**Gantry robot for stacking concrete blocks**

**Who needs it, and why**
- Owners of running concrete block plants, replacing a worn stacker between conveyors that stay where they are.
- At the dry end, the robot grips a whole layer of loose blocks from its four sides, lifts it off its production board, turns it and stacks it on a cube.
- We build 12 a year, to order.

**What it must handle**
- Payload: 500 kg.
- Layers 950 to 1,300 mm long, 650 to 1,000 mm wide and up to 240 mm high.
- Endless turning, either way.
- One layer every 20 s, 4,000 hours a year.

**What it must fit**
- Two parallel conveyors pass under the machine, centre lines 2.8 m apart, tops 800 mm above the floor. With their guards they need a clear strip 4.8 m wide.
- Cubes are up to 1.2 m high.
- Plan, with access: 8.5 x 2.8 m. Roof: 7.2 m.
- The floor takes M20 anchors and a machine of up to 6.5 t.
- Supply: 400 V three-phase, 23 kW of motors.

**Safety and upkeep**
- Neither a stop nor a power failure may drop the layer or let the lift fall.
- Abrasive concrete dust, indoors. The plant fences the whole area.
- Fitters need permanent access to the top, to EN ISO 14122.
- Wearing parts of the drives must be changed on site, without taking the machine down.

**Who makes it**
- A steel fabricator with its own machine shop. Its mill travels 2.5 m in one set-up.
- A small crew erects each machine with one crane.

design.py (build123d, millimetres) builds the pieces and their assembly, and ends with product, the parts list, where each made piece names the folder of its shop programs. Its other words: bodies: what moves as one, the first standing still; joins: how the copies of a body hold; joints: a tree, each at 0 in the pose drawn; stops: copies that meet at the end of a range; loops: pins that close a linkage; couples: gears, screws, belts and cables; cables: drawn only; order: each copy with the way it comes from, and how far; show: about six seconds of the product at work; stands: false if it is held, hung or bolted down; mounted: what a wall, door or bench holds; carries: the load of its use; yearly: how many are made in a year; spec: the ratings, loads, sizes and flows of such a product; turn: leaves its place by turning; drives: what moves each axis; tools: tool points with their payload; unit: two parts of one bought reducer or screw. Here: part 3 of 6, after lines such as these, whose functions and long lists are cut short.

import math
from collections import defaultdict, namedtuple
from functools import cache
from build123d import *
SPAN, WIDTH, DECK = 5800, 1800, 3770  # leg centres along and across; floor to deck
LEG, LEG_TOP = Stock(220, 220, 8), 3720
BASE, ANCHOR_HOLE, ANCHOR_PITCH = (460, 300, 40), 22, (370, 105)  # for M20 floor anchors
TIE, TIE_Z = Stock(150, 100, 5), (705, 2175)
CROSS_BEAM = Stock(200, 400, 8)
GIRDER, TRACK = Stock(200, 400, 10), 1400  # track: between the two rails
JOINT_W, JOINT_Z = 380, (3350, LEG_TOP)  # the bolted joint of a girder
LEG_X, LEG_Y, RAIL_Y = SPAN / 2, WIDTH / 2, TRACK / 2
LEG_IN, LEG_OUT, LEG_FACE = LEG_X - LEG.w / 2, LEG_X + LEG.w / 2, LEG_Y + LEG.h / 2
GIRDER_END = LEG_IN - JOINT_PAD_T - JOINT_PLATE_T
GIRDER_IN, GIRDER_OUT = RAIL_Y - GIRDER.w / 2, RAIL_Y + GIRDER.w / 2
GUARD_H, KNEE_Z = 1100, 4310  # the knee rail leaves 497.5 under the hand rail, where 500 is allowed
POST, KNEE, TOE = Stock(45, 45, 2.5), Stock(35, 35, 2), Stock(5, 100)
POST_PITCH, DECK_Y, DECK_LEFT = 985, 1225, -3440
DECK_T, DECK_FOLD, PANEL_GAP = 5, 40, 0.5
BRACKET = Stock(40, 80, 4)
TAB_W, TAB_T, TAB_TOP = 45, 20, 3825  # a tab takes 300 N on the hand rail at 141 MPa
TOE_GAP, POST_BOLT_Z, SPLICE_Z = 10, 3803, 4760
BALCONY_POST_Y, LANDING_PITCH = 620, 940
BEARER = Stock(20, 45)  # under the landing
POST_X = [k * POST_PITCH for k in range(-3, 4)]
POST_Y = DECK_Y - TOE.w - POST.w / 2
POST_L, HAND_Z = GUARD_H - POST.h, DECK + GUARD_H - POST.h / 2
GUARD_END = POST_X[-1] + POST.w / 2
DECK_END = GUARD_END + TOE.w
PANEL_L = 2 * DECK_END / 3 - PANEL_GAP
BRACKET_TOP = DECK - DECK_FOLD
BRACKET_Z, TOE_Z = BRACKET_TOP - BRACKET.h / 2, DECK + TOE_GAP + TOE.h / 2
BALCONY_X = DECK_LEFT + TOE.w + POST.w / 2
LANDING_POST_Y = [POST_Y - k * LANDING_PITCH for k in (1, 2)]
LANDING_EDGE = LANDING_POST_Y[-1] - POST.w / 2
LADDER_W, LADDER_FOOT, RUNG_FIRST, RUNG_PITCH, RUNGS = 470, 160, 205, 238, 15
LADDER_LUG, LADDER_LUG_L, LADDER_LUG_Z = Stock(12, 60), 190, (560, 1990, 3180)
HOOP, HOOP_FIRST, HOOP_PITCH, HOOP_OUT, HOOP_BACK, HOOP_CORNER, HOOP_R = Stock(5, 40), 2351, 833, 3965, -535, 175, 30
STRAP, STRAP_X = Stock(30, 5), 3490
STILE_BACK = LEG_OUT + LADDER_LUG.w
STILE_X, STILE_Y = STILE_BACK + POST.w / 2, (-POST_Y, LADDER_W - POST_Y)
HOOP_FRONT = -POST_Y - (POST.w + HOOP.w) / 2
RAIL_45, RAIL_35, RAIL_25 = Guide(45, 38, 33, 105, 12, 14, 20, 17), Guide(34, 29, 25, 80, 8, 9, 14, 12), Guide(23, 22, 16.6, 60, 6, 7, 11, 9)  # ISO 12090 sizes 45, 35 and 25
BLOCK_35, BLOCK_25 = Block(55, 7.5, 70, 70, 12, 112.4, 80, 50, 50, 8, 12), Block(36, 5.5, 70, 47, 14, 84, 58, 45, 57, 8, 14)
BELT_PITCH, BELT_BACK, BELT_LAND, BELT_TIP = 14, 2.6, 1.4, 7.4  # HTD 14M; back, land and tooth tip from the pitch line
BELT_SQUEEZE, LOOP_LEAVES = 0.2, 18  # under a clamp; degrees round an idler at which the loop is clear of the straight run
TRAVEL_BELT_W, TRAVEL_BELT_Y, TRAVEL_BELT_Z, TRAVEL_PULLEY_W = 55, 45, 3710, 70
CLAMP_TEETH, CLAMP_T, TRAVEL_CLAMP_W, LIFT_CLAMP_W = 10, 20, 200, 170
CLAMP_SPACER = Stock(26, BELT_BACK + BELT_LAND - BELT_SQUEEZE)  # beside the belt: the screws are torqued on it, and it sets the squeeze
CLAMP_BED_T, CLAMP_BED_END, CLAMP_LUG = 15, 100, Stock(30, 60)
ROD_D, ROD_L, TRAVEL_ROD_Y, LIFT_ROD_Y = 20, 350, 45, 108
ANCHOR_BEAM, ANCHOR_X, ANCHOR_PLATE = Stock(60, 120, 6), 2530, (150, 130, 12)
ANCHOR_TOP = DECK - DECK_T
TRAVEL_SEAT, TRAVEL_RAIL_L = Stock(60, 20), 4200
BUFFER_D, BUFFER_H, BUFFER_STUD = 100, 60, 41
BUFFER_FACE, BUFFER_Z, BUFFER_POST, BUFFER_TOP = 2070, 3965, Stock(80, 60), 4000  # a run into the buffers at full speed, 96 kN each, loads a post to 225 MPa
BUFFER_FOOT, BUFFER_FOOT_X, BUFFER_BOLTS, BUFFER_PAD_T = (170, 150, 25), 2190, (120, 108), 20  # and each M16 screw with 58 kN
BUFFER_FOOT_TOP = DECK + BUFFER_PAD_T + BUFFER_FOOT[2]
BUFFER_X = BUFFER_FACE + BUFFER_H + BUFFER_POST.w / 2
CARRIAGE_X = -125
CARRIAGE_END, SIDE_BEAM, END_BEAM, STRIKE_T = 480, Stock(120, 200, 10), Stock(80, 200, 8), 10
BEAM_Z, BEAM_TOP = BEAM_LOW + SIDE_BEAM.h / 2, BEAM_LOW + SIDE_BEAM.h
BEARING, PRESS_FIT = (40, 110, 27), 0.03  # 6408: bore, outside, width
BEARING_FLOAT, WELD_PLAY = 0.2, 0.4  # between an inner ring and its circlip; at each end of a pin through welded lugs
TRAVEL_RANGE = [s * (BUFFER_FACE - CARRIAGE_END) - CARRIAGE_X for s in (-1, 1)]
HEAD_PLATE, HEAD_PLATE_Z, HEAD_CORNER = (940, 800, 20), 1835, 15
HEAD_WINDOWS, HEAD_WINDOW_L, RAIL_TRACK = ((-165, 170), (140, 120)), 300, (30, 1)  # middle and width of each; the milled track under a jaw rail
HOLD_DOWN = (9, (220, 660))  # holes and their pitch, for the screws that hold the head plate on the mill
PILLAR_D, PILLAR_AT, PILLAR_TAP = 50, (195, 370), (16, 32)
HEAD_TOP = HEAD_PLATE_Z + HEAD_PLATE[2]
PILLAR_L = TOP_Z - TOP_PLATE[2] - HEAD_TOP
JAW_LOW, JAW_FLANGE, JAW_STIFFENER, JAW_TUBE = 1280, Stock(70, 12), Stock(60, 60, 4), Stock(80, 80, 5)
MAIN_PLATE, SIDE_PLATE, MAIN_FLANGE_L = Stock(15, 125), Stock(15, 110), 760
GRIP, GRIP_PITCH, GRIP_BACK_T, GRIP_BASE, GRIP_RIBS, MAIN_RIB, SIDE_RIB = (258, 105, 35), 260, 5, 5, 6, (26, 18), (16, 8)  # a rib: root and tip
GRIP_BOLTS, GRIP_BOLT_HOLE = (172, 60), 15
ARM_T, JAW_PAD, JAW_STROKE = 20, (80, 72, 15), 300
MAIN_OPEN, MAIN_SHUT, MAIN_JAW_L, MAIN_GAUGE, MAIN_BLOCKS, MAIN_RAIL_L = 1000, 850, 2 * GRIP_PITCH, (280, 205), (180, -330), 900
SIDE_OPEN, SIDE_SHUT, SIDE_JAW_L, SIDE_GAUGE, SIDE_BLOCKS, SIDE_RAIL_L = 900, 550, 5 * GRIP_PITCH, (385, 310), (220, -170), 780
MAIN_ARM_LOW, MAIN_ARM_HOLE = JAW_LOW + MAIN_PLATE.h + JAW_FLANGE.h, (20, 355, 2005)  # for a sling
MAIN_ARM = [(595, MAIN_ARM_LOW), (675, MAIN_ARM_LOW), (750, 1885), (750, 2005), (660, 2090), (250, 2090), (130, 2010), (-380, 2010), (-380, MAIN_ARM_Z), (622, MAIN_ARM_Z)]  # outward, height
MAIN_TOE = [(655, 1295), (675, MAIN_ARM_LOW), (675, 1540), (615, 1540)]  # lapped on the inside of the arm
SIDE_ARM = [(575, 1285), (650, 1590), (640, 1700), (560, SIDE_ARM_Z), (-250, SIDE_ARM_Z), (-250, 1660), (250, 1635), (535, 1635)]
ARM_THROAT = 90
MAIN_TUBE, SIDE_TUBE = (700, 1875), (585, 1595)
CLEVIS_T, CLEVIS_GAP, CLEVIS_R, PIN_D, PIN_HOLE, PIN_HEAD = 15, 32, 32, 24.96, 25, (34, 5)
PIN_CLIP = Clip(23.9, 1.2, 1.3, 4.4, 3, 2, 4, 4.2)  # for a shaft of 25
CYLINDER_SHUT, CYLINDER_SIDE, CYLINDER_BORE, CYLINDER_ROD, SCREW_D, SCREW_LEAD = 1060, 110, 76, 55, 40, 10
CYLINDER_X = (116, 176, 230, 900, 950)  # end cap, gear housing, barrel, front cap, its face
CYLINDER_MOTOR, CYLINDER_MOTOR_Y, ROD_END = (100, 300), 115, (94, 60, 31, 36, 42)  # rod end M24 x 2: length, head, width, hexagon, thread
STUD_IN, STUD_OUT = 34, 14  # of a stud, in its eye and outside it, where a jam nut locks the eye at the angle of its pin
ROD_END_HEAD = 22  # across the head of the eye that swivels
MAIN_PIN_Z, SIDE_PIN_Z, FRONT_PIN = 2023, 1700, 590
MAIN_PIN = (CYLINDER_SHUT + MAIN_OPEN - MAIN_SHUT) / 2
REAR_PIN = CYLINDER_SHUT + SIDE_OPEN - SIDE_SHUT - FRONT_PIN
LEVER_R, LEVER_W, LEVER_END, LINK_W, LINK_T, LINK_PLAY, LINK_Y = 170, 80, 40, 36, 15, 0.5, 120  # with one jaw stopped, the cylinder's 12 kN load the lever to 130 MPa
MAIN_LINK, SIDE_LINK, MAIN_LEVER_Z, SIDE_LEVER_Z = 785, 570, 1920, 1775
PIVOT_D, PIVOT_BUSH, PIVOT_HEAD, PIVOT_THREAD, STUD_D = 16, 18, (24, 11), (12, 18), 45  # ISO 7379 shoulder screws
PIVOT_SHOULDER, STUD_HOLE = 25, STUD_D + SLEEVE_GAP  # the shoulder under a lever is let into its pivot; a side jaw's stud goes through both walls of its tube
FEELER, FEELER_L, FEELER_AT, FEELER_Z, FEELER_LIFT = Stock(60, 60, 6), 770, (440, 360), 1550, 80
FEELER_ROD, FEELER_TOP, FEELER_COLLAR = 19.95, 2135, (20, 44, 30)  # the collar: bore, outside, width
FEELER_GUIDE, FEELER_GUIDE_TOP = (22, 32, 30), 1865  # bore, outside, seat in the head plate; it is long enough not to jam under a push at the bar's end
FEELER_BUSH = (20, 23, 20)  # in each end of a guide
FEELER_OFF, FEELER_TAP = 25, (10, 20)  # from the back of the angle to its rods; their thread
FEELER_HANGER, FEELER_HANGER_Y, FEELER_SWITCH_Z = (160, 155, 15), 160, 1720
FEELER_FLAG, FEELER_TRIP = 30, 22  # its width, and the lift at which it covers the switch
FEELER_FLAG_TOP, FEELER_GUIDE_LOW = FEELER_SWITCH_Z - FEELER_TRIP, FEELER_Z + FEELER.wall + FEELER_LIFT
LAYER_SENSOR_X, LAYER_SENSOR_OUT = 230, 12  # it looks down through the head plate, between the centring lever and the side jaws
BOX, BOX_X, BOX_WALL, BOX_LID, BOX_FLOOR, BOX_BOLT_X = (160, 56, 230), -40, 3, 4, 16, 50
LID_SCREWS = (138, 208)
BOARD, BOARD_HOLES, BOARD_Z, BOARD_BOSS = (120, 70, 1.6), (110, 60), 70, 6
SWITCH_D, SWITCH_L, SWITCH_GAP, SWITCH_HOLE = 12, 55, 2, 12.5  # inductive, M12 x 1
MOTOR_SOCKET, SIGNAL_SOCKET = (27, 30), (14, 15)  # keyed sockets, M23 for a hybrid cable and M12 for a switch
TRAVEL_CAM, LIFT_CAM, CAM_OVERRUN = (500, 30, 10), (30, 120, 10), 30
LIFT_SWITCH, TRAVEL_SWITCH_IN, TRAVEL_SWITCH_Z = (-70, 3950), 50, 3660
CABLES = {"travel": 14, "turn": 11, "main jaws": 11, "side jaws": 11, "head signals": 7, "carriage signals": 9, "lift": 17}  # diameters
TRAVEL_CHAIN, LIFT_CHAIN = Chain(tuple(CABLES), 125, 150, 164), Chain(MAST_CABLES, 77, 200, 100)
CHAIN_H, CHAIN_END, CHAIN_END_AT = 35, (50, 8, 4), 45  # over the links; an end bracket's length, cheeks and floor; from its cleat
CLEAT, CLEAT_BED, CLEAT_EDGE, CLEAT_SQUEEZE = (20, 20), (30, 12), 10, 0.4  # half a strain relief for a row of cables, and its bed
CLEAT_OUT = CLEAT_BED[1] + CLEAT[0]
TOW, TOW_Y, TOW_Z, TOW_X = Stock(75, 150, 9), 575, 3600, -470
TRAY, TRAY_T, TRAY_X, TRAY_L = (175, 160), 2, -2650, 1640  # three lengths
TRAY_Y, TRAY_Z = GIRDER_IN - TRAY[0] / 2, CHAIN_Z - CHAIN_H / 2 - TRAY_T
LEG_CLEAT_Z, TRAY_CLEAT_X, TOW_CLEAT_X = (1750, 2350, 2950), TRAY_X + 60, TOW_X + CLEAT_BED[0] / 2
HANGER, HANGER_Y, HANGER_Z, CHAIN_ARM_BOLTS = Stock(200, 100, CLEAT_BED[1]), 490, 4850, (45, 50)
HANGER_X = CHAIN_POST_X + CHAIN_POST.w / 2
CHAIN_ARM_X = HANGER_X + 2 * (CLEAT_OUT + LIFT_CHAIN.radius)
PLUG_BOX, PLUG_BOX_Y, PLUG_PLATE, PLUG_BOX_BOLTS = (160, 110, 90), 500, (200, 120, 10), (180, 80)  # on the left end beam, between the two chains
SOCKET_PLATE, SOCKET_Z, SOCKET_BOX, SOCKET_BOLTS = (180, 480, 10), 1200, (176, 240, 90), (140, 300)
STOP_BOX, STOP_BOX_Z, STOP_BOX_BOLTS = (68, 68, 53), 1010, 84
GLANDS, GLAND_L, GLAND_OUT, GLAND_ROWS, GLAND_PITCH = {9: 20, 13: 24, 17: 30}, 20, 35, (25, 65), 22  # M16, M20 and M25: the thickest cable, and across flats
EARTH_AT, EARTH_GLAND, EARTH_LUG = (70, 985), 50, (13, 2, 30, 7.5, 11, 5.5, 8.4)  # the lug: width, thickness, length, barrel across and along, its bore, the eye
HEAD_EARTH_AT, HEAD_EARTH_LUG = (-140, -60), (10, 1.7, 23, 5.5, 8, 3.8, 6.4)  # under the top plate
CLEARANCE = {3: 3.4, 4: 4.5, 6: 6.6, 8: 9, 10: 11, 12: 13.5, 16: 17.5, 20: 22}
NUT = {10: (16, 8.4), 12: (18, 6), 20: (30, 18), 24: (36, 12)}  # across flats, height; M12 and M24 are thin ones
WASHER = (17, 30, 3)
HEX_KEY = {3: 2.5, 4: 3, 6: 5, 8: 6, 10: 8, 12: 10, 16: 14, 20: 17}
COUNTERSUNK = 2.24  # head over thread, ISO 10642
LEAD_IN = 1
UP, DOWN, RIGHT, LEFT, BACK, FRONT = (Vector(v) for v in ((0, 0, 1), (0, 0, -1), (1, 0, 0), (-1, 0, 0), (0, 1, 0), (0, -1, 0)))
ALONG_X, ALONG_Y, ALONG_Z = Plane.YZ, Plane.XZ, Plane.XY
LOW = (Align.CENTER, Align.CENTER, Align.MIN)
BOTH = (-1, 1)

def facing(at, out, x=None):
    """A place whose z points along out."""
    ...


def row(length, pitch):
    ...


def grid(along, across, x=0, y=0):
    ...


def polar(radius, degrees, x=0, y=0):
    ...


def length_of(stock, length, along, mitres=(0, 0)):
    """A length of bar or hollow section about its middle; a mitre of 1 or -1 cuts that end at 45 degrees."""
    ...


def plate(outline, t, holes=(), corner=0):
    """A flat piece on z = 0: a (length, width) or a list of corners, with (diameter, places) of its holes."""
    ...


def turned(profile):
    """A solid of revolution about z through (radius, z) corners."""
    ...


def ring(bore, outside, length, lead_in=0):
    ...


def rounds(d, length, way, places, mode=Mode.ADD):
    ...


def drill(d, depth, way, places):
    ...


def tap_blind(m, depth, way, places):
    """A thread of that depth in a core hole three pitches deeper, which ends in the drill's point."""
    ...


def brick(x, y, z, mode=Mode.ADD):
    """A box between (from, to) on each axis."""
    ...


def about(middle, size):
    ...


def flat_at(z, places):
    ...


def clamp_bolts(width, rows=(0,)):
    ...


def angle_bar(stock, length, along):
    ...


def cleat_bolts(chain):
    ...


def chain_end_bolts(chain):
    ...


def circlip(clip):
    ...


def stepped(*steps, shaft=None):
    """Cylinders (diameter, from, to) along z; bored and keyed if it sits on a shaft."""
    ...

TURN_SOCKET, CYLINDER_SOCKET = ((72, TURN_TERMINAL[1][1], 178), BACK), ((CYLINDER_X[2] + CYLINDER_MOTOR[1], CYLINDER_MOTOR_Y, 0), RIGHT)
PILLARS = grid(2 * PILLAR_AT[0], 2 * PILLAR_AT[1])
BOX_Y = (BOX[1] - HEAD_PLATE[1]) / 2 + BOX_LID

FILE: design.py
def make_head_plate():
    rails = [(x, s * y) for y in MAIN_GAUGE for s in BOTH for x in row(MAIN_RAIL_L, RAIL_25.pitch)]
    rails += [(s * x, y) for x in SIDE_GAUGE for s in BOTH for y in row(SIDE_RAIL_L, RAIL_25.pitch)]
    holes = [(RAIL_25.screw, rails), (CLEARANCE[16], PILLARS), (FEELER_GUIDE[2], grid(2 * FEELER_AT[0], 2 * FEELER_AT[1])),
             (STUD_HOLE, [(0, 0)]), (CLEARANCE[6], [(BOX_X + s * BOX_BOLT_X, BOX_Y) for s in BOTH]), (SWITCH_HOLE, [(LAYER_SENSOR_X, 0)]), (HOLD_DOWN[0], grid(*HOLD_DOWN[1]))]
    (length, width, t), (track, deep) = HEAD_PLATE, RAIL_TRACK
    with BuildPart() as head:
        add(plate((length, width), t, holes, corner=HEAD_CORNER))
        with BuildSketch():  # windows for weight and cables
            for x, wide in HEAD_WINDOWS:
                with Locations((x, 0)):
                    RectangleRounded(wide, HEAD_WINDOW_L, 30)
        extrude(amount=t, mode=Mode.SUBTRACT)
        for s in BOTH:
            for y, x in zip(MAIN_GAUGE, SIDE_GAUGE):
                brick(about(0, length), about(s * y, track), (t - deep, t), Mode.SUBTRACT)
                brick(about(s * x, track), about(0, width), (0, deep), Mode.SUBTRACT)
    return head.part


def stud(d, length, tap, ends):
    """A round bar on z = 0, tapped from the top or from both ends."""
    with BuildPart() as bar:
        add(ring(0, d, length, LEAD_IN))
        tap_blind(*tap, DOWN, [(0, 0, length)])
        if ends == 2:
            tap_blind(*tap, UP, [(0, 0, 0)])
    return bar.part


def make_pillar():
    return stud(PILLAR_D, PILLAR_L, PILLAR_TAP, 2)


PIVOT_TAP, PIVOT_LOW = (PIVOT_THREAD[0], PIVOT_THREAD[1] + 4), SIDE_LEVER_Z + LINK_T + LINK_PLAY
PIVOT_L = MAIN_LEVER_Z - LINK_PLAY - PIVOT_LOW
SHOULDER_L = LINK_T + 2 * LINK_PLAY
PIVOT_SINK = PIVOT_SHOULDER - SHOULDER_L
MAIN_STUD_L, SIDE_STUD_L = MAIN_LEVER_Z + LINK_T - MAIN_TUBE[1] - JAW_TUBE.h / 2, SIDE_LEVER_Z + LINK_T - SIDE_TUBE[1] + JAW_TUBE.h / 2


def make_lever_pivot():
    with BuildPart() as pivot:
        add(stud(STUD_D, PIVOT_L, (PIVOT_TAP[0], PIVOT_TAP[1] + PIVOT_SINK), 2))
        for z, way in ((0, UP), (PIVOT_L, DOWN)):
            drill(PIVOT_D, PIVOT_SINK, way, [(0, 0, z)])
    return pivot.part


def make_main_link_stud():
    return ring(PIVOT_THREAD[0], STUD_D, MAIN_STUD_L)


def make_side_link_stud():
    return stud(STUD_D, SIDE_STUD_L, PIVOT_TAP, 1)


def flat_link(length, width, holes):
    with BuildPart() as link:
        with BuildSketch():
            SlotCenterToCenter(length, width)
            for d, x in holes:
                with Locations((x, 0)):
                    Circle(d / 2, mode=Mode.SUBTRACT)
        extrude(amount=LINK_T)
    return link.part


def make_centring_lever():
    big, small = LEVER_W / 2, LEVER_END / 2
    lean = math.degrees(math.acos((big - small) / LEVER_R))  # where its edges touch the round ends and middle
    quarter = [polar(big, lean), polar(small, lean, LEVER_R)]
    with BuildPart() as lever:
        with BuildSketch():
            for s in BOTH:
                Polygon(*[(s * x, -s * y) for x, y in quarter], *[(s * x, s * y) for x, y in quarter[::-1]], align=None)
            Circle(big)
            Circle(PIVOT_BUSH / 2, mode=Mode.SUBTRACT)
            with GridLocations(2 * LEVER_R, 1, 2, 1):
                Circle(small)
                Circle(PIVOT_THREAD[0] / 2, mode=Mode.SUBTRACT)
        extrude(amount=LINK_T, dir=UP)
    return lever.part


def make_main_link():
    return flat_link(MAIN_LINK, LINK_W, [(PIVOT_BUSH, s * MAIN_LINK / 2) for s in BOTH])


def make_side_link():
    return flat_link(SIDE_LINK, LINK_W, [(PIVOT_BUSH, s * SIDE_LINK / 2) for s in BOTH])


def make_link_bush():
    return ring(PIVOT_D + 0.02, PIVOT_BUSH + PRESS_FIT, LINK_T)


def shoulder_screw(shoulder):
    with BuildPart() as screw:
        add(stepped((PIVOT_HEAD[0], 0, PIVOT_HEAD[1]), (PIVOT_D - 0.04, -shoulder, 0), (PIVOT_THREAD[0], -shoulder - PIVOT_THREAD[1], -shoulder)))
        hex_socket(8, PIVOT_HEAD[1], 6)
    return screw.part


def make_shoulder_screw():
    return shoulder_screw(SHOULDER_L)


def make_pivot_screw():
    return shoulder_screw(PIVOT_SHOULDER)


def make_feeler_bar():
    with BuildPart() as bar:
        add(angle_bar(FEELER, FEELER_L, ALONG_Y))
        drill(CLEARANCE[10], FEELER.wall, UP, [(FEELER_OFF, s * FEELER_AT[1], 0) for s in BOTH])
    return bar.part


FEELER_ROD_L, FEELER_GUIDE_L = FEELER_TOP - FEELER_Z - FEELER.wall, FEELER_GUIDE_TOP - FEELER_GUIDE_LOW


def make_feeler_flag():
    return plate((FEELER_FLAG, FEELER_FLAG_TOP - FEELER_Z - FEELER.h), FEELER.wall)


def make_feeler_rod():
    return stud(FEELER_ROD, FEELER_ROD_L, FEELER_TAP, 1)


def make_feeler_guide():
    """It is pressed into the head plate from below, up to its shoulder."""
    (bore, body, seat), housing, deep = [d / 2 for d in FEELER_GUIDE], FEELER_BUSH[1] / 2, FEELER_BUSH[2]
    seat, top, shoulder = seat + PRESS_FIT, FEELER_GUIDE_L, HEAD_PLATE_Z - FEELER_GUIDE_LOW
    inside = [(housing + 0.5, top), (housing, top - 0.5), (housing, top - deep), (bore, top - deep), (bore, deep), (housing, deep), (housing, 0.5), (housing + 0.5, 0)]
    return turned([*inside, (body, 0), (body, shoulder), (seat, shoulder), (seat, top - LEAD_IN), (seat - LEAD_IN, top)])


def make_feeler_bush():
    bore, outside, length = FEELER_BUSH
    return ring(bore + 0.02, outside + PRESS_FIT, length)


def make_feeler_collar():
    with BuildPart() as collar:
        add(ring(*FEELER_COLLAR, 0.5))
        drill(6, FEELER_COLLAR[1] / 2, RIGHT, [(0, 0, FEELER_COLLAR[2] / 2)])
    return collar.part


def make_switch_hanger():
    w, h, t = FEELER_HANGER
    with BuildPart() as hanger:
        with BuildSketch() as shape:
            Rectangle(w, h)
            fillet(shape.vertices().group_by(Axis.Y)[0], 50)
        extrude(amount=t)
        drill(SWITCH_D, t, UP, [(0, FEELER_SWITCH_Z - HEAD_TOP + h / 2, 0)])
    return hanger.part


# ================================================================ jaws (x outward from the head's axis)
JAW_BLOCK_BOLTS = grid(BLOCK_25.along, BLOCK_25.across)


def jaw_notch(opening, bar, low):
    """The corners of the step that takes a jaw's flange and plate."""
    steel, top = opening / 2 + GRIP[2], JAW_LOW + bar.h
    return [(steel + JAW_FLANGE.w, top + JAW_FLANGE.h), (steel + JAW_FLANGE.w, top), (steel + bar.w, top), (steel + bar.w, low)]


def jaw_arm(outline, throat=None, hole=None):
    with BuildPart() as arm:
        with BuildSketch() as shape:
            Polygon(*[(u, z - JAW_LOW) for u, z in outline], align=None)
            if throat:
                fillet(shape.vertices().sort_by_distance((throat[0], throat[1] - JAW_LOW))[0], ARM_THROAT)
            if hole:
                with Locations((hole[1], hole[2] - JAW_LOW)):
                    Circle(hole[0] / 2, mode=Mode.SUBTRACT)
        extrude(amount=ARM_T, dir=UP)
    return arm.part


def make_main_jaw_arm():
    return jaw_arm(MAIN_ARM, MAIN_ARM[-1], MAIN_ARM_HOLE)


def make_main_jaw_toe():
    return jaw_arm(MAIN_TOE + jaw_notch(MAIN_OPEN, MAIN_PLATE, MAIN_TOE[0][1]))


def make_side_jaw_arm():
    return jaw_arm(SIDE_ARM + jaw_notch(SIDE_OPEN, SIDE_PLATE, SIDE_ARM[0][1]), SIDE_ARM[-1])


def make_jaw_pad():
    return plate(JAW_PAD[:2], JAW_PAD[2], [(CLEARANCE[8], JAW_BLOCK_BOLTS)], corner=3)


def between_arms(stock, gauge):
    return length_of(stock, 2 * gauge - ARM_T, ALONG_Y)


def side_jaw_tube(gauge):
    with BuildPart() as tube:
        add(between_arms(JAW_TUBE, gauge))
        drill(STUD_HOLE, JAW_TUBE.h, UP, [(0, LINK_Y, -JAW_TUBE.h / 2)])
    return tube.part


def make_left_jaw_tube():
    return between_arms(JAW_TUBE, MAIN_GAUGE[0])


def make_right_jaw_tube():
    return between_arms(JAW_TUBE, MAIN_GAUGE[1])


def make_front_jaw_tube():
    return side_jaw_tube(SIDE_GAUGE[0])


def make_rear_jaw_tube():
    return side_jaw_tube(SIDE_GAUGE[1])


def make_left_jaw_stiffener():
    return between_arms(JAW_STIFFENER, MAIN_GAUGE[0] - ARM_T)


def make_right_jaw_stiffener():
    return between_arms(JAW_STIFFENER, MAIN_GAUGE[1] - ARM_T)


def make_front_jaw_stiffener():
    return between_arms(JAW_STIFFENER, SIDE_GAUGE[0])


def make_rear_jaw_stiffener():
    return between_arms(JAW_STIFFENER, SIDE_GAUGE[1])


GRIP_SPOTS = grid(*GRIP_BOLTS)


def jaw_plate(bar, length):
    with BuildPart() as blade:
        add(length_of(bar, length, ALONG_Y))
        drill(8, bar.w, RIGHT, [(-bar.w / 2, y + u, (GRIP[1] - bar.h) / 2 + v) for y in row(length, GRIP_PITCH) for u, v in GRIP_SPOTS])
    return blade.part


def make_main_jaw_plate():
    return jaw_plate(MAIN_PLATE, MAIN_JAW_L)


def make_side_jaw_plate():
    return jaw_plate(SIDE_PLATE, SIDE_JAW_L)


def make_main_jaw_flange():
    return plate((JAW_FLANGE.w, MAIN_FLANGE_L), JAW_FLANGE.h, corner=8)


def make_side_jaw_flange():
    return plate((JAW_FLANGE.w, SIDE_JAW_L), JAW_FLANGE.h, corner=8)


@cache
def make_grip_back():
    return plate(GRIP[:2], GRIP_BACK_T, [(CLEARANCE[8], GRIP_SPOTS)])


def ribbed_grip(rib):
    """Upright ribs on a skin, moulded on the steel back; the screws' heads lie deep between them."""
    (length, high, face), (root, tip), floor = GRIP, rib, GRIP_BACK_T + GRIP_BASE
    with BuildPart() as pad:
        brick(about(0, length), about(0, high), (GRIP_BACK_T, floor))
        with BuildSketch(Plane.XZ):
            with Locations(*[(x, 0) for x in row(length, length / GRIP_RIBS)]):
                Polygon((-root / 2, floor), (root / 2, floor), (tip / 2, face), (-tip / 2, face), align=None)
        extrude(amount=high / 2, both=True)
        drill(GRIP_BOLT_HOLE, GRIP_BASE, UP, flat_at(GRIP_BACK_T, GRIP_SPOTS))
    return pad.part


@cache
def make_main_grip():
    return ribbed_grip(MAIN_RIB)


@cache
def make_side_grip():
    return ribbed_grip(SIDE_RIB)


def clevis(pin, root):
    """A lug about its pin; root: its corners on the jaw's tube."""
    with BuildPart() as lug:
        with BuildSketch():
            Polygon(*[(u - pin[0], z - pin[1]) for u, z in root], align=None)
            Circle(CLEVIS_R)
            Circle(PIN_HOLE / 2, mode=Mode.SUBTRACT)
        extrude(amount=CLEVIS_T, dir=UP)
        drill(6, CLEVIS_R, BACK, [(0, 0, CLEVIS_T / 2)])  # for a set screw that stops the pin turning
    return lug.part


def make_main_clevis():
    (inner, outer), top = about(MAIN_TUBE[0], JAW_TUBE.w - 10), MAIN_TUBE[1] + JAW_TUBE.h / 2
    return clevis((MAIN_PIN, MAIN_PIN_Z), [(inner, top), (outer, top), (outer, top + 15), polar(CLEVIS_R - 1, 50, MAIN_PIN, MAIN_PIN_Z), polar(CLEVIS_R - 1, 225, MAIN_PIN, MAIN_PIN_Z)])

def make_front_clevis():
    (inner, outer), top = about(SIDE_TUBE[0], JAW_TUBE.w), SIDE_TUBE[1] + JAW_TUBE.h / 2
    return clevis((FRONT_PIN, SIDE_PIN_Z), [(inner, top), (outer, top), polar(CLEVIS_R - 1, 0, FRONT_PIN, SIDE_PIN_Z), polar(CLEVIS_R - 1, 180, FRONT_PIN, SIDE_PIN_Z)])


def make_rear_clevis():
    back, (low, top) = SIDE_TUBE[0] + JAW_TUBE.w / 2, about(SIDE_TUBE[1], JAW_TUBE.h)
    return clevis((REAR_PIN, SIDE_PIN_Z), [(back, top), (back, low), (REAR_PIN - 40, low), polar(CLEVIS_R - 1, -15, REAR_PIN, SIDE_PIN_Z), polar(CLEVIS_R - 1, 150, REAR_PIN, SIDE_PIN_Z), (REAR_PIN - 75, top)])


PIN_GRIP = CLEVIS_GAP + 2 * CLEVIS_T + 2 * WELD_PLAY


def clevis_pin_profile():
    r, (head, high), groove, slot = PIN_D / 2, PIN_HEAD, PIN_CLIP.groove, PIN_CLIP.slot
    end = PIN_GRIP + slot + 4
    return [(0, -high), (head / 2, -high), (head / 2, 0), (r, 0), (r, PIN_GRIP), (groove / 2, PIN_GRIP), (groove / 2, PIN_GRIP + slot), (r, PIN_GRIP + slot), (r, end - LEAD_IN), (r - LEAD_IN, end), (0, end)]


def make_clevis_pin():
    return turned(clevis_pin_profile())


def make_pin_circlip():
    return circlip(PIN_CLIP)


NUT_L = CYLINDER_X[3] - CYLINDER_X[2] - 2 * JAW_STROKE  # the ball nut, which meets the ends of the bore


def make_servo_cylinder():
    cap, gears, barrel, front, face = CYLINDER_X
    side, (motor, motor_l) = about(0, CYLINDER_SIDE), CYLINDER_MOTOR
    with BuildPart() as case:
        with BuildSketch(Plane.YZ.offset(barrel)) as section:
            Rectangle(CYLINDER_SIDE - 10, CYLINDER_SIDE - 10)
            chamfer(section.vertices(), 8)
            with PolarLocations(CYLINDER_SIDE / 2 - 5, 4):
                with GridLocations(1, 28, 1, 3):
                    Rectangle(8, 7, mode=Mode.SUBTRACT)  # slots for switches
        extrude(amount=front - barrel)
        brick((cap, gears), side, side)
        brick((front, face), side, side)
        brick((gears, barrel), (side[0], CYLINDER_MOTOR_Y + motor / 2), about(0, motor + 4))
        with BuildSketch(Plane.YZ.offset(barrel)) as section:
            with Locations((CYLINDER_MOTOR_Y, 0)):
                Rectangle(motor, motor)
            chamfer(section.vertices(), 10)
        extrude(amount=motor_l)
        rounds(*MOTOR_SOCKET, CYLINDER_SOCKET[1], CYLINDER_SOCKET[:1])
        rounds(CYLINDER_ROD - 10, cap - ROD_END[0] - STUD_OUT, LEFT, [(cap, 0, 0)])
        rounds(24, STUD_OUT + STUD_IN, LEFT, [(ROD_END[0] + STUD_OUT, 0, 0)])
        drill(CYLINDER_BORE, front - barrel, RIGHT, [(barrel, 0, 0)])
        drill(CYLINDER_ROD + 0.1, face - front, RIGHT, [(front, 0, 0)])
        drill(SCREW_D + 0.1, barrel - cap - 9.9, LEFT, [(barrel, 0, 0)])
        drill(2.2 * SCREW_D + 1, 30.2, RIGHT, [(gears + 9.9, 0, 0)])
    return case.part


def make_ball_screw():
    with BuildPart() as screw:
        rounds(SCREW_D, CYLINDER_X[3] - CYLINDER_X[0] - 10, RIGHT, [(CYLINDER_X[0] + 10, 0, 0)])
        rounds(2.2 * SCREW_D, 30, RIGHT, [(CYLINDER_X[1] + 10, 0, 0)])  # its belt wheel
    return screw.part


def make_cylinder_rod():
    barrel, end = CYLINDER_X[2], CYLINDER_SHUT - ROD_END[0] - STUD_OUT
    with BuildPart() as rod:
        rounds(CYLINDER_BORE - 0.1, NUT_L, RIGHT, [(barrel, 0, 0)])
        rounds(CYLINDER_ROD, end - barrel, RIGHT, [(barrel, 0, 0)])
        rounds(24, STUD_OUT + STUD_IN, RIGHT, [(end, 0, 0)])
        drill(SCREW_D + 0.2, CYLINDER_X[3] + 10 - barrel, RIGHT, [(barrel, 0, 0)])
    return rod.part


def cylinder_eye(across):
    length, head, width, hexagon, thread = ROD_END
    with BuildPart() as eye:
        rounds(head, across, BACK, [(0, -across / 2, 0)])
        rounds(PIN_HOLE + 8, width, BACK, [(0, -width / 2, 0)])
        brick((0, length - thread), about(0, ROD_END_HEAD), about(0, 30))
        rounds(33, thread + 4, LEFT, [(length, 0, 0)])
        with BuildSketch(Plane.YZ.offset(length)):
            RegularPolygon(hexagon / 2, 6, major_radius=False)
        extrude(amount=-12)
        drill(24, thread, LEFT, [(length, 0, 0)])
        drill(PIN_HOLE, width, BACK, [(0, -width / 2, 0)])
    return eye.part


def make_rod_end():
    return cylinder_eye(ROD_END_HEAD)


def make_case_eye():
    """It fills its fork and doesn't swivel, so the motor's weight can't roll the cylinder over."""
    return cylinder_eye(ROD_END[2])


# ================================================================ electrics
BOARD_SPOTS = grid(*BOARD_HOLES)
BOX_GLANDS = (-40, -20, 14, 38)  # left feeler, right feeler, layer sensor, slip ring; each over its terminal
LID_SPOTS = grid(*LID_SCREWS, 0, BOX[2] / 2)
BOX_GLAND_Z, BOX_POST_Z = BOX[2] - 14, BOX[2] / 2 + 10


def make_junction_box():
    w, deep, h = BOX
    back = deep / 2 - BOX_WALL
    with BuildPart() as box:
        brick(about(0, w), about(0, deep), (0, h))
        brick(about(0, w - 2 * BOX_WALL), (-deep / 2, back), (BOX_FLOOR, h - BOX_WALL), Mode.SUBTRACT)
        rounds(14, deep - BOX_WALL, FRONT, [(0, back, BOX_POST_Z)])
        drill(6, 16, BACK, [(0, -deep / 2, BOX_POST_Z)])
        rounds(18, deep - BOX_WALL, FRONT, [(x, back, z) for x, z in LID_SPOTS])
        drill(4, 12, BACK, [(x, -deep / 2, z) for x, z in LID_SPOTS])
        bosses = [(x, back, BOARD_Z + z) for x, z in BOARD_SPOTS]
        rounds(7, BOARD_BOSS, FRONT, bosses)
        drill(3, BOARD_BOSS + 1, BACK, [(x, y - BOARD_BOSS, z) for x, y, z in bosses])
        rounds(16, 12, BACK, [(x, deep / 2, BOX_GLAND_Z) for x in BOX_GLANDS])
        drill(8, 12 + BOX_WALL, BACK, [(x, back, BOX_GLAND_Z) for x in BOX_GLANDS])
        drill(6, 12, UP, [(s * BOX_BOLT_X, 0, 0) for s in BOTH])
    return box.part


def make_junction_box_lid():
    return plate((BOX[0], BOX[2]), BOX_LID, [(CLEARANCE[6], [(0, BOX_POST_Z - BOX[2] / 2)]), (CLEARANCE[4], grid(*LID_SCREWS))], corner=3)


def make_sensor_board():
    return plate(BOARD[:2], BOARD[2], [(3.2, BOARD_SPOTS)])


def make_proximity_switch():
    with BuildPart() as switch:
        rounds(SWITCH_D, SWITCH_L - 10, UP, [(0, 0, 0)])
        rounds(SWITCH_D - 3, SWITCH_L, UP, [(0, 0, 0)])
    return switch.part


SOCKET_BOX_Z = SOCKET_Z + 65
SOCKET_GLANDS = {name: (x, GLAND_ROWS[k % 2]) for k, (name, x) in enumerate(zip(CABLES, row(len(CABLES) * GLAND_PITCH, GLAND_PITCH)))}


def make_socket_plate():
    box, button = grid(*SOCKET_BOLTS, 0, SOCKET_BOX_Z - SOCKET_Z), [(s * STOP_BOX_BOLTS / 2, STOP_BOX_Z - SOCKET_Z) for s in BOTH]
    return plate(SOCKET_PLATE[:2], SOCKET_PLATE[2], [(6, box + button), (8, [(EARTH_AT[0], EARTH_AT[1] - SOCKET_Z)])], corner=8)


def gland(cable_d, at, way):
    across = min(size for most, size in GLANDS.items() if cable_d <= most)
    with BuildPart() as body:
        with BuildSketch(Plane(facing(at, way, RIGHT))):
            RegularPolygon(across / 2, 6, major_radius=False)
        extrude(amount=GLAND_L - 5)
        rounds(across - 3, GLAND_L, way, [at])
    return body.part


def make_connector_box():
    w, h, deep = SOCKET_BOX
    with BuildPart() as box:
        add(plate((w, SOCKET_BOLTS[1] + 20), 4, [(CLEARANCE[6], grid(*SOCKET_BOLTS))], corner=8))
        brick(about(0, w), about(0, h), (0, deep))
        for y in (-70, 0, 70):  # three keyed plug housings for the cabinet's cables
            brick(about(0, 120), about(y, 43), (deep, deep + 28))
            brick(about(0, 104), about(y, 28), (deep + 8, deep + 28), Mode.SUBTRACT)
        for name, (x, out) in SOCKET_GLANDS.items():
            add(gland(CABLES[name], (x, h / 2, out), BACK))
        for x in (0, EARTH_GLAND):
            add(gland(EARTH_LUG[3], (x, -h / 2, GLAND_OUT), FRONT))
    return box.part


def ring_terminal(w, t, length, tube, barrel, bore, eye):
    end = length - w / 2
    with BuildPart() as lug:
        rounds(w, t, UP, [(0, 0, 0)])
        brick((0, w / 2 + 0.1), about(0, w), (0, t))
        drill(eye, t, UP, [(0, 0, 0)])
        for x, across, high, corner in ((w / 2, w, t, 0.2 * t), (end - barrel, tube, tube, tube / 2 - 0.02)):  # the flat palm opens into the barrel
            with BuildSketch(Plane.YZ.offset(x)):
                with Locations((0, high / 2)):
                    RectangleRounded(across, high, corner)
        loft()
        rounds(tube, barrel, LEFT, [(end, 0, tube / 2)])
        drill(bore, barrel, LEFT, [(end, 0, tube / 2)])
        drill(1.6, tube / 2, DOWN, [(end - barrel + 1.3, 0, tube)])  # to see that the wire is home
    return lug.part


def make_earth_lug():
    return ring_terminal(*EARTH_LUG)


def make_head_earth_lug():
    return ring_terminal(*HEAD_EARTH_LUG)


def make_stop_button():
    w, h, deep = STOP_BOX
    with BuildPart() as station:
        add(plate((STOP_BOX_BOLTS + 16, 24), 4, [(CLEARANCE[6], [(s * STOP_BOX_BOLTS / 2, 0) for s in BOTH])], corner=5))
        add(plate((w, h), deep, corner=6))
        rounds(20, GLAND_L, BACK, [(0, h / 2, GLAND_OUT)])
        add(stepped((24, deep, deep + 20), (40, deep + 20, deep + 34)))
    return station.part


# ================================================================ screws and nuts
def hex_socket(across, top, deep):
    with BuildPart() as key:
        with BuildSketch(Plane.XY.offset(top)):
            RegularPolygon(across / 2, 6, major_radius=False)
        extrude(amount=-deep)
    add(key.part, mode=Mode.SUBTRACT)


@cache
def make_screw(m, length):
    """ISO 4762"""
    with BuildPart() as screw:
        Cylinder({3: 5.5, 4: 7, 6: 10, 8: 13, 10: 16}.get(m, 1.5 * m) / 2, m, align=LOW)
        rounds(m, length, DOWN, [(0, 0, 0)])
        hex_socket(HEX_KEY[m], m, 0.55 * m)
    return screw.part


@cache
def make_countersunk_screw(m, length):
    """ISO 10642"""
    with BuildPart() as screw:
        add(turned([(0, 0), (COUNTERSUNK * m / 2, 0), (m / 2, (1 - COUNTERSUNK) * m / 2), (m / 2, -length), (0, -length)]))
        hex_socket(0.6 * m, 0, 0.44 * m)
    return screw.part


def make_set_screw(m, length):
    """ISO 4026"""
    with BuildPart() as screw:
        rounds(m, length, DOWN, [(0, 0, 0)])
        hex_socket(m / 2, 0, m / 2)
    return screw.part


@cache
def make_nut(m):
    with BuildPart() as nut:
        with BuildSketch():
            RegularPolygon(NUT[m][0] / 2, 6, major_radius=False)
            Circle(m / 2, mode=Mode.SUBTRACT)
        extrude(amount=NUT[m][1])
    return nut.part


def make_washer():
    return ring(*WASHER)


def make_tension_rod():
    return stepped((ROD_D, -ROD_L, 0))


# ================================================================ where each copy goes, what holds it, and in which order
PLACES, BODIES, JOINS, HINGES = defaultdict(list), defaultdict(list), [], []
SIDE, ROW = {-1: "left", 1: "right"}, {-1: "front", 1: "rear"}
LYING, SIDEWAYS, ACROSS, FLIPPED, TURNED = Rot(-90, 0, 0), Rot(90, 0, 0), Rot(0, 0, 90), Rot(180, 0, 0), Rot(0, 0, 180)
AT_CARRIAGE = Pos(CARRIAGE_X, 0, 0)


def upright(at, out):
    """A plate that stands on edge and grows along out."""
    return facing(at, out, UP.cross(out))


def edgewise(at, along, t):
    """A plate that stands on edge, runs along that way and is centred on its place."""
    out = along.cross(UP)
    return upright(Vector(at) - out * (t / 2), out)


def xyz(v):
    return [round(c, 4) for c in v]


class Bench:
    """Pieces that are put together in one place. Places and ways are given in the bench's own frame."""

    def __init__(self, name, body, at=Pos()):
        self.name, self.body, self.at, self.steps = name, body, at, []

    def on(self, body, at=Pos()):
        """The same bench, for pieces of another body or in another frame."""
        other = Bench(self.name, body, self.at * at)
        other.steps = self.steps
        return other

    def point(self, at):
        return xyz((self.at * Pos(Vector(at))).position)

    def way(self, way):
        return xyz((self.at * Pos(way)).position - self.at.position)

    def place(self, piece, places, body=None, **joins):
        copies = []
        for at in places:
            PLACES[piece].append(self.at * (at if isinstance(at, Location) else Pos(Vector(at))))
            copies.append(f"{piece}-{len(PLACES[piece])}")
        BODIES[body or self.body] += copies
        JOINS.extend([copy, other, how] for how, others in joins.items() for copy in copies for other in others)
        return copies

    def step(self, copies, way=None, travel=100):
        if isinstance(way, list):
            self.steps.append({"put": copies, "path": [self.way(move) for move in way]})
        elif isinstance(way, str):
            self.steps.append({"put": copies, "in_place": way})
        else:
            self.steps.append({"put": copies} if way is None else {"put": copies, "from": self.way(way), "travel": travel})
        return copies

    def put(self, piece, places, way=None, travel=100, body=None, **joins):
        return self.step(self.place(piece, places, body, **joins), way, travel)

    def take(self, group, way=None, travel=100):
        self.steps.append({"group": group.name, "steps": group.steps})
        self.step(["@" + group.name], way, travel)

    def screws(self, m, length, way, spots, sunk=0, body=None, kind="Screw", at_once=None):
        at_once = at_once or len(spots)
        for first in range(0, len(spots), at_once):
            self.put(f"{kind} M{m}x{length}", [facing(at, way) for at in spots[first:first + at_once]], way, length + sunk + 5, body)

    def nuts(self, m, way, spots, travel=20):
        return self.put(f"Nut M{m}", [facing(at, way) for at in spots], way, travel)

    def bolts(self, length, way, spots, grip):
        self.screws(10, length, way, spots)
        self.nuts(10, -way, [Vector(at) - way * grip for at in spots])

    def plug(self, piece, at, way, tube):
        self.put(piece, [facing(at, way, RIGHT if way.X == 0 else BACK)], way, 30, press=tube)

    def sleeve(self, at, way, tube, piece="Post sleeve", length=POST.w):
        self.put(piece, [facing(Vector(at) - way * (length / 2), way)], way, length + 5, weld=[tube])

    def cleat(self, seat, chain=TRAVEL_CHAIN):
        """Two halves on a bed, which squeeze the row of cables when they meet."""
        out = (seat * Pos(UP)).position - seat.position
        for s in (1, -1):
            self.put("Cable cleat" if chain is TRAVEL_CHAIN else "Mast cleat", [seat * Pos(0, s * CLEAT[1] / 2, CLEAT_OUT) * Rot(90 * s, 0, 0)], out, 25)
        self.screws(6, 50, out, [(seat * Pos(*at, CLEAT_OUT + CLEAT[0])).position for at in cleat_bolts(chain)])

    def chain_end(self, seat, bed, chain):
        """The end bracket of an energy chain, and behind it the cleat that takes the pull off its cables."""
        out = (seat * Pos(UP)).position - seat.position
        self.put("Travel chain end" if chain is TRAVEL_CHAIN else "Lift chain end", [bed * Pos(0, 0, CLEAT_BED[1])], out, 45)
        self.screws(6, 12, out, [(bed * Pos(*at, CLEAT_BED[1] + CHAIN_END[2])).position for at in chain_end_bolts(chain)], CHAIN_H)
        self.cleat(seat, chain)

    def rail(self, piece, guide, length, at, out, along, screw, body=None):
        seat = facing(at, out, along)
        track = self.put(piece, [seat], out, 45, body)
        self.screws(guide.screw, screw, out, [(seat * Pos(x, 0, guide.h - guide.sink)).position for x in row(length, guide.pitch)], guide.sink, body)
        return track

    def hinge(self, name, on, at, axis):
        HINGES.append({"name": name, "type": "hinge", "on": on, "moves": name, "at": self.point(at), "axis": self.way(axis)})


# ---------------------------------------------------------------- portal; every weld is a MAG weld
LEG_CLEATS = [facing((-LEG_X, LEG_FACE, z), BACK, LEFT) for z in LEG_CLEAT_Z]
TRAY_CLEAT, TOW_CLEAT = facing((TRAY_CLEAT_X, TRAY_Y, TRAY_Z + TRAY_T), UP, BACK), facing((TOW_CLEAT_X, TRAY_Y, TOW_Z + CLEAT_OUT), DOWN, BACK)
POST_CLEAT, ARM_CLEAT = facing((HANGER_X, HANGER_Y, HANGER_Z), RIGHT, BACK), facing((CHAIN_ARM_X, HANGER_Y, HANGER_Z), LEFT, BACK)


def bracket(bench, piece, start, length, out, root):
    """A cantilever under the deck, with the tab that a post is bolted to."""
    tip = Vector(start) + out * length
    arm = bench.put(piece, [Vector(start) + out * (length / 2) + UP * BRACKET_Z], out, weld=root)
    bench.put("Post tab", [upright(tip + UP * ((TAB_TOP + BRACKET_TOP - BRACKET.h) / 2), out)], out, weld=arm)
    return arm


def end_frame(s):
    frame, x, legs, feet = Bench(f"{SIDE[s]} end frame", "frame"), s * LEG_X, {}, []
    beam = frame.put("Cross beam", [(s * (LEG_IN + CROSS_BEAM.w / 2), 0, LEG_TOP - CROSS_BEAM.h / 2)])
    for t in BOTH:
        legs[t] = leg = frame.put("Leg", [(x, t * LEG_Y, (BASE[2] + LEG_TOP) / 2)], BACK * t, weld=beam)
        feet += frame.put("Base plate", [(x, t * LEG_Y, 0)], DOWN, weld=leg)
        frame.put("Leg cap", [(x, t * LEG_Y, LEG_TOP)], UP, weld=leg)
        frame.put("Girder pad", [upright((s * LEG_IN, t * RAIL_Y, sum(JOINT_Z) / 2), LEFT * s)], LEFT * s, weld=beam + leg)
        bracket(frame, "Leg bracket", (s * POST_X[-1], t * LEG_FACE, 0), DECK_Y - LEG_FACE, BACK * t, leg)
    frame.put("Tie", [(x, 0, z) for z in TIE_Z], RIGHT * s, 250, weld=legs[-1] + legs[1])
    if s < 0:
        root, joist_z = -LEG_IN - CROSS_BEAM.w, BRACKET_TOP + KNEE.h / 2
        arms = [arm for t in BOTH for arm in bracket(frame, "Balcony bracket", (root, t * BALCONY_POST_Y, 0), root - DECK_LEFT, LEFT, beam)]
        joist_x = (DECK_LEFT + KNEE.w / 2, -DECK_END - KNEE.w / 2)
        joists = frame.put("Balcony joist", [(u, 0, joist_z) for u in joist_x], UP, 120, weld=arms)
        trimmers = frame.put("Balcony trimmer", [(sum(joist_x) / 2, t * (DECK_Y - KNEE.w / 2), joist_z) for t in BOTH], UP, weld=joists)
        frame.put("Balcony plate", [(DECK_LEFT, 0, ANCHOR_TOP)], UP, weld=joists + trimmers)
        frame.put("Socket plate", [upright((x, LEG_FACE, SOCKET_Z), BACK)], BACK, weld=legs[1])
        frame.put("Cleat bed", LEG_CLEATS, BACK, weld=legs[1])
        for t in BOTH:
            for u, joist in zip(joist_x, joists):
                frame.plug("Joist plug", (u, t * DECK_Y, joist_z), BACK * t, [joist])
    else:
        bearer = frame.put("Landing bearer", [(DECK_END - BEARER.w / 2, 0, LEG_TOP + BEARER.h / 2)], UP, weld=beam)
        frame.put("Landing tab", [upright((DECK_END, y, (TAB_TOP + LEG_TOP) / 2), RIGHT) for y in LANDING_POST_Y], RIGHT, weld=bearer)
        frame.put("Ladder lug", [upright((LEG_OUT, STILE_Y[1] - (LADDER_LUG_L - POST.w) / 2, z), RIGHT) for z in LADDER_LUG_Z], RIGHT, weld=legs[-1])
    return frame, feet


def girder_unit(t):
    unit, y = Bench(f"{ROW[t]} girder", "frame"), t * RAIL_Y
    tube = unit.put("Girder", [Pos(0, y, DECK - GIRDER.h / 2) * Rot(0, 0, 90 + 90 * t)])
    for s in BOTH:
        unit.put("Girder end", [upright((s * GIRDER_END, y, DECK), RIGHT * s)], RIGHT * s, weld=tube)
    for s in BOTH:
        unit.put("Travel rail seat", [facing((s * TRAVEL_RAIL_L / 4, y, DECK + TRAVEL_SEAT.h), UP, RIGHT * t)], UP, weld=tube)
    unit.put("Buffer pad", [(s * BUFFER_FOOT_X, y, DECK) for s in BOTH], UP, weld=tube)
    arms = [bracket(unit, "Deck bracket", (x, t * GIRDER_OUT, 0), DECK_Y - GIRDER_OUT, BACK * t, tube) for x in POST_X[1:-1]]
    for k, under in zip((-1, 0, 1), (arms[0], arms[1] + arms[2] + arms[3], arms[4])):
        unit.put("Deck panel", [Pos(k * (PANEL_L + PANEL_GAP), t * (DECK_Y + GIRDER_OUT) / 2, DECK) * FLIPPED], UP, 120, weld=tube + under)
    if t > 0:
        trays = [unit.put("Cable tray", [(TRAY_X + k * TRAY_L, TRAY_Y, TRAY_Z)], FRONT, weld=tube) for k in (0.5, 1.5, 2.5)]
        unit.put("Chain bed", [TRAY_CLEAT * TURNED], UP, 200, weld=trays[0])
        ends = [CARRIAGE_X + end + TRAVEL_SWITCH_X - s * (TRAVEL_CAM[0] / 2 - CAM_OVERRUN) for s, end in zip(BOTH, TRAVEL_RANGE)]
        unit.put("Travel cam", [upright((x, GIRDER_IN, TRAVEL_SWITCH_Z), FRONT) for x in ends], FRONT, 30, weld=tube)
        unit.chain_end(TRAY_CLEAT, TRAY_CLEAT * TURNED, TRAVEL_CHAIN)
    return unit


def anchor_beam(s):
    unit, x = Bench(f"{SIDE[s]} anchor beam", "frame"), s * ANCHOR_X
    beam = unit.put("Anchor beam", [(x, 0, ANCHOR_TOP - ANCHOR_BEAM.h / 2)])
    for t in BOTH:
        unit.put("Anchor beam end", [upright((x, t * (GIRDER_IN - ANCHOR_PLATE[2]), ANCHOR_TOP - ANCHOR_PLATE[1] / 2), BACK * t)], BACK * t, weld=beam)
        unit.sleeve((x, t * TRAVEL_ROD_Y, TRAVEL_BELT_Z), RIGHT, beam[0], "Rod sleeve", ANCHOR_BEAM.w)
    return unit


def end_buffer(site, s, t):
    x, y = s * BUFFER_X, t * RAIL_Y
    unit = Bench(f"{ROW[t]} {SIDE[s]} buffer post", "frame")
    foot = unit.put("Buffer foot", [(s * BUFFER_FOOT_X, y, DECK + BUFFER_PAD_T)])
    unit.put("Buffer post", [Pos(x, y, (BUFFER_FOOT_TOP + BUFFER_TOP) / 2) * Rot(0, 0, 90 - 90 * s)], UP, weld=foot)
    site.take(unit, UP)
    site.screws(16, 40, UP, flat_at(BUFFER_FOOT_TOP, grid(*BUFFER_BOLTS, s * BUFFER_FOOT_X, y)))
    return site.put("Buffer", [facing((x - s * BUFFER_POST.w / 2, y, BUFFER_Z), LEFT * s)], LEFT * s, BUFFER_STUD + 5)[0]


def railing(site, t):
    unit, y, z = Bench(f"{ROW[t]} railing", "frame"), t * POST_Y, DECK + POST_L / 2
    hand = unit.put("Hand rail", [(0, y, HAND_Z)])
    posts = [unit.put("Splice post" if k == 0 or (k == 6 and t < 0) else "Post", [(x, y, z)], DOWN, weld=hand)[0] for k, x in enumerate(POST_X)]
    for k, x in enumerate(POST_X):
        unit.sleeve((x, y, POST_BOLT_Z), BACK * t, posts[k])
        if posts[k].startswith("Splice"):
            unit.sleeve((x, y, SPLICE_Z), RIGHT, posts[k])
    for k, x in enumerate(POST_X[:-1]):
        unit.put("Knee rail", [(x + POST_PITCH / 2, y, KNEE_Z)], BACK * t, weld=posts[k:k + 2])
    unit.put("Toe board", [(0, t * (DECK_Y - TOE.w / 2), TOE_Z)], BACK * t, weld=posts)
    if t > 0:
        x = POST_X[-1]
        landing = unit.put("Landing hand rail", [Pos(x, (POST_Y - POST.w / 2 + LANDING_EDGE) / 2, HAND_Z) * ACROSS], FRONT, weld=hand)
        posts = posts[-1:] + unit.put("Post", [Pos(x, v, z) * ACROSS for v in LANDING_POST_Y], DOWN, weld=landing)
        for k, v in enumerate(LANDING_POST_Y):
            unit.sleeve((x, v, POST_BOLT_Z), RIGHT, posts[k + 1])
            unit.put("Landing knee rail", [Pos(x, v + LANDING_PITCH / 2, KNEE_Z) * ACROSS], RIGHT, weld=posts[k:k + 2])
        unit.put("Landing toe board", [Pos(DECK_END - TOE.w / 2, (DECK_Y + LANDING_EDGE) / 2, TOE_Z) * ACROSS], RIGHT, weld=posts)
        unit.plug("Rail plug", (x, LANDING_EDGE, HAND_Z), FRONT, landing)
    unit.plug("Rail plug", (GUARD_END, y, HAND_Z), RIGHT, hand)
    site.take(unit, UP, 120)
    site.bolts(80, BACK * t, [(x, t * (DECK_Y + TAB_T), POST_BOLT_Z) for x in POST_X], TAB_T + TOE.w + POST.w)
    if t > 0:
        site.bolts(80, RIGHT, [(DECK_END + TAB_T, v, POST_BOLT_Z) for v in LANDING_POST_Y], TAB_T + TOE.w + POST.w)


def balcony_railing(site):
    unit, z, inner = Bench("balcony railing", "frame"), DECK + POST_L / 2, -GUARD_END - POST.w
    hand = unit.put("Balcony hand rail", [Pos(BALCONY_X, 0, HAND_Z) * ACROSS])
    posts = unit.put("Post", [Pos(BALCONY_X, t * BALCONY_POST_Y, z) * ACROSS for t in BOTH], DOWN, weld=hand)
    unit.put("Balcony knee rail", [Pos(BALCONY_X, 0, KNEE_Z) * ACROSS], LEFT, weld=posts)
    toe = unit.put("Balcony toe board", [Pos(DECK_LEFT + TOE.w / 2, 0, TOE_Z) * ACROSS], LEFT, weld=posts)
    for t, middle in zip(BOTH, posts):
        y, outward = t * POST_Y, Rot(90 + 90 * t, 0, 0)
        top = unit.put("Return hand rail", [Pos((BALCONY_X - GUARD_END) / 2, y, HAND_Z) * outward], RIGHT, weld=hand)
        end = unit.put("Return post", [(inner + POST.w / 2, y, z)], DOWN, weld=top)
        unit.sleeve((inner + POST.w / 2, y, SPLICE_Z), RIGHT, end[0])
        unit.sleeve((BALCONY_X, t * BALCONY_POST_Y, POST_BOLT_Z), RIGHT, middle)
        corner = Pos(BALCONY_X, t * (POST_Y + BALCONY_POST_Y + POST.w / 2) / 2, KNEE_Z) * Rot(0, 0, -90 * t) * Rot(90 - 90 * t, 0, 0)
        knee = unit.put("Corner knee rail", [corner], LEFT, weld=[middle])
        unit.put("Return knee rail", [Pos((BALCONY_X + inner) / 2, y, KNEE_Z) * outward], BACK * t, weld=knee + end)
        unit.put("Return toe board", [((DECK_LEFT + TOE.w - GUARD_END) / 2, t * (DECK_Y - TOE.w / 2), TOE_Z)], BACK * t, weld=toe + end)
    site.take(unit, UP, 1200)
    site.bolts(80, LEFT, [(DECK_LEFT - TAB_T, t * BALCONY_POST_Y, POST_BOLT_Z) for t in BOTH], TAB_T + TOE.w + POST.w)
    site.bolts(100, LEFT, [(inner, t * POST_Y, SPLICE_Z) for t in BOTH], 2 * POST.w)


def ladder(site):
    unit, top = Bench("ladder", "frame"), DECK + GUARD_H
    front = unit.put("Front stile", [(STILE_X, STILE_Y[0], (top + LADDER_FOOT) / 2)])
    rungs = unit.put("Rung", [(STILE_X, sum(STILE_Y) / 2, RUNG_FIRST + k * RUNG_PITCH) for k in range(RUNGS)], BACK, weld=front)
    rear = unit.put("Rear stile", [(STILE_X, STILE_Y[1], (top + LADDER_FOOT) / 2)], BACK, weld=rungs)
    for y, z, side in [(STILE_Y[0], SPLICE_Z, front), *[(STILE_Y[1], z, rear) for z in LADDER_LUG_Z]]:
        unit.sleeve((STILE_X, y, z), RIGHT, side[0])
    hoops = unit.put("Cage hoop", [(STILE_BACK, HOOP_FRONT, HOOP_FIRST + k * HOOP_PITCH) for k in range(4)], RIGHT, weld=front + rear)
    z, inset = HOOP_FIRST + 1.5 * HOOP_PITCH, (HOOP.w + STRAP.h) / 2
    for at, way in ((Pos(STRAP_X, HOOP_FRONT + inset, z), BACK), (Pos(STRAP_X, HOOP_BACK - inset, z), FRONT), (Pos(HOOP_OUT - inset, (HOOP_FRONT + HOOP_BACK) / 2, z) * ACROSS, LEFT)):
        unit.put("Cage strap", [at], way, weld=hoops)
    unit.put("Ladder spacer", [((GUARD_END + STILE_BACK) / 2, STILE_Y[0], SPLICE_Z)], LEFT, weld=front)
    for y, side in zip(STILE_Y, (front, rear)):
        unit.plug("Rail plug", (STILE_X, y, top), UP, side)
        unit.plug("Rail plug", (STILE_X, y, LADDER_FOOT), DOWN, side)
    site.take(unit, RIGHT, 200)
    site.bolts(70, RIGHT, [(STILE_BACK + POST.w, STILE_Y[1], z) for z in LADDER_LUG_Z], POST.w + LADDER_LUG.w)
    site.bolts(150, RIGHT, [(STILE_BACK + POST.w, STILE_Y[0], SPLICE_Z)], STILE_BACK - GUARD_END + 2 * POST.w)


# ---------------------------------------------------------------- belt ends: x runs toward the belt's end, z toward its back
def clamp_belt(site, piece, width, at, belts):
    way, face = (at * Pos(DOWN)).position - at.position, BELT_SQUEEZE - BELT_LAND
    site.put("Clamp spacer", [at * turn * Pos(0, (width - CLAMP_SPACER.w) / 2, face) for turn in (Pos(), TURNED)], way, 12)
    site.put(piece, [at * Pos(0, 0, face)], way, 12, clamp=belts)
    site.screws(10, 40, way, [(at * Pos(*spot, face - CLAMP_T)).position for spot in clamp_bolts(width)])


def tensioner(site, name, kind, at, rod_y, bridge, near, far, way_in):
    """A clamp bed that two rods draw toward a cross member, whose faces lie near and far from the clamp."""
    unit, out = Bench(name, site.body, site.at * at), (at * Pos(RIGHT)).position - at.position
    rods = lambda x: [(x, s * rod_y, 0) for s in BOTH]
    placed = lambda x: [(at * Pos(spot)).position for spot in rods(x)]
    bed = unit.put(f"{kind} clamp bed", [(0, 0, BELT_BACK)])
    unit.put(f"{kind} clamp lug", [(CLAMP_BED_END + CLAMP_LUG.w / 2, 0, 0)], RIGHT, weld=bed)
    unit.put("Tension rod", [facing(spot, LEFT) for spot in rods(CLAMP_BED_END)], RIGHT, 40)
    unit.nuts(ROD_D, RIGHT, rods(near - NUT[ROD_D][1]), ROD_L)
    site.put(f"{kind} bridge", [at * Pos(far + bridge.w / 2, 0, 0)], UP)
    site.take(unit, way_in)
    for seat in (far + bridge.w, far + bridge.w + NUT[ROD_D][1]):
        site.nuts(ROD_D, out, placed(seat), CLAMP_BED_END + ROD_L - seat + 2)


# ---------------------------------------------------------------- carriage
def on_left_beam(out):
    return upright((-CARRIAGE_END - out, PLUG_BOX_Y, BEAM_Z), LEFT)
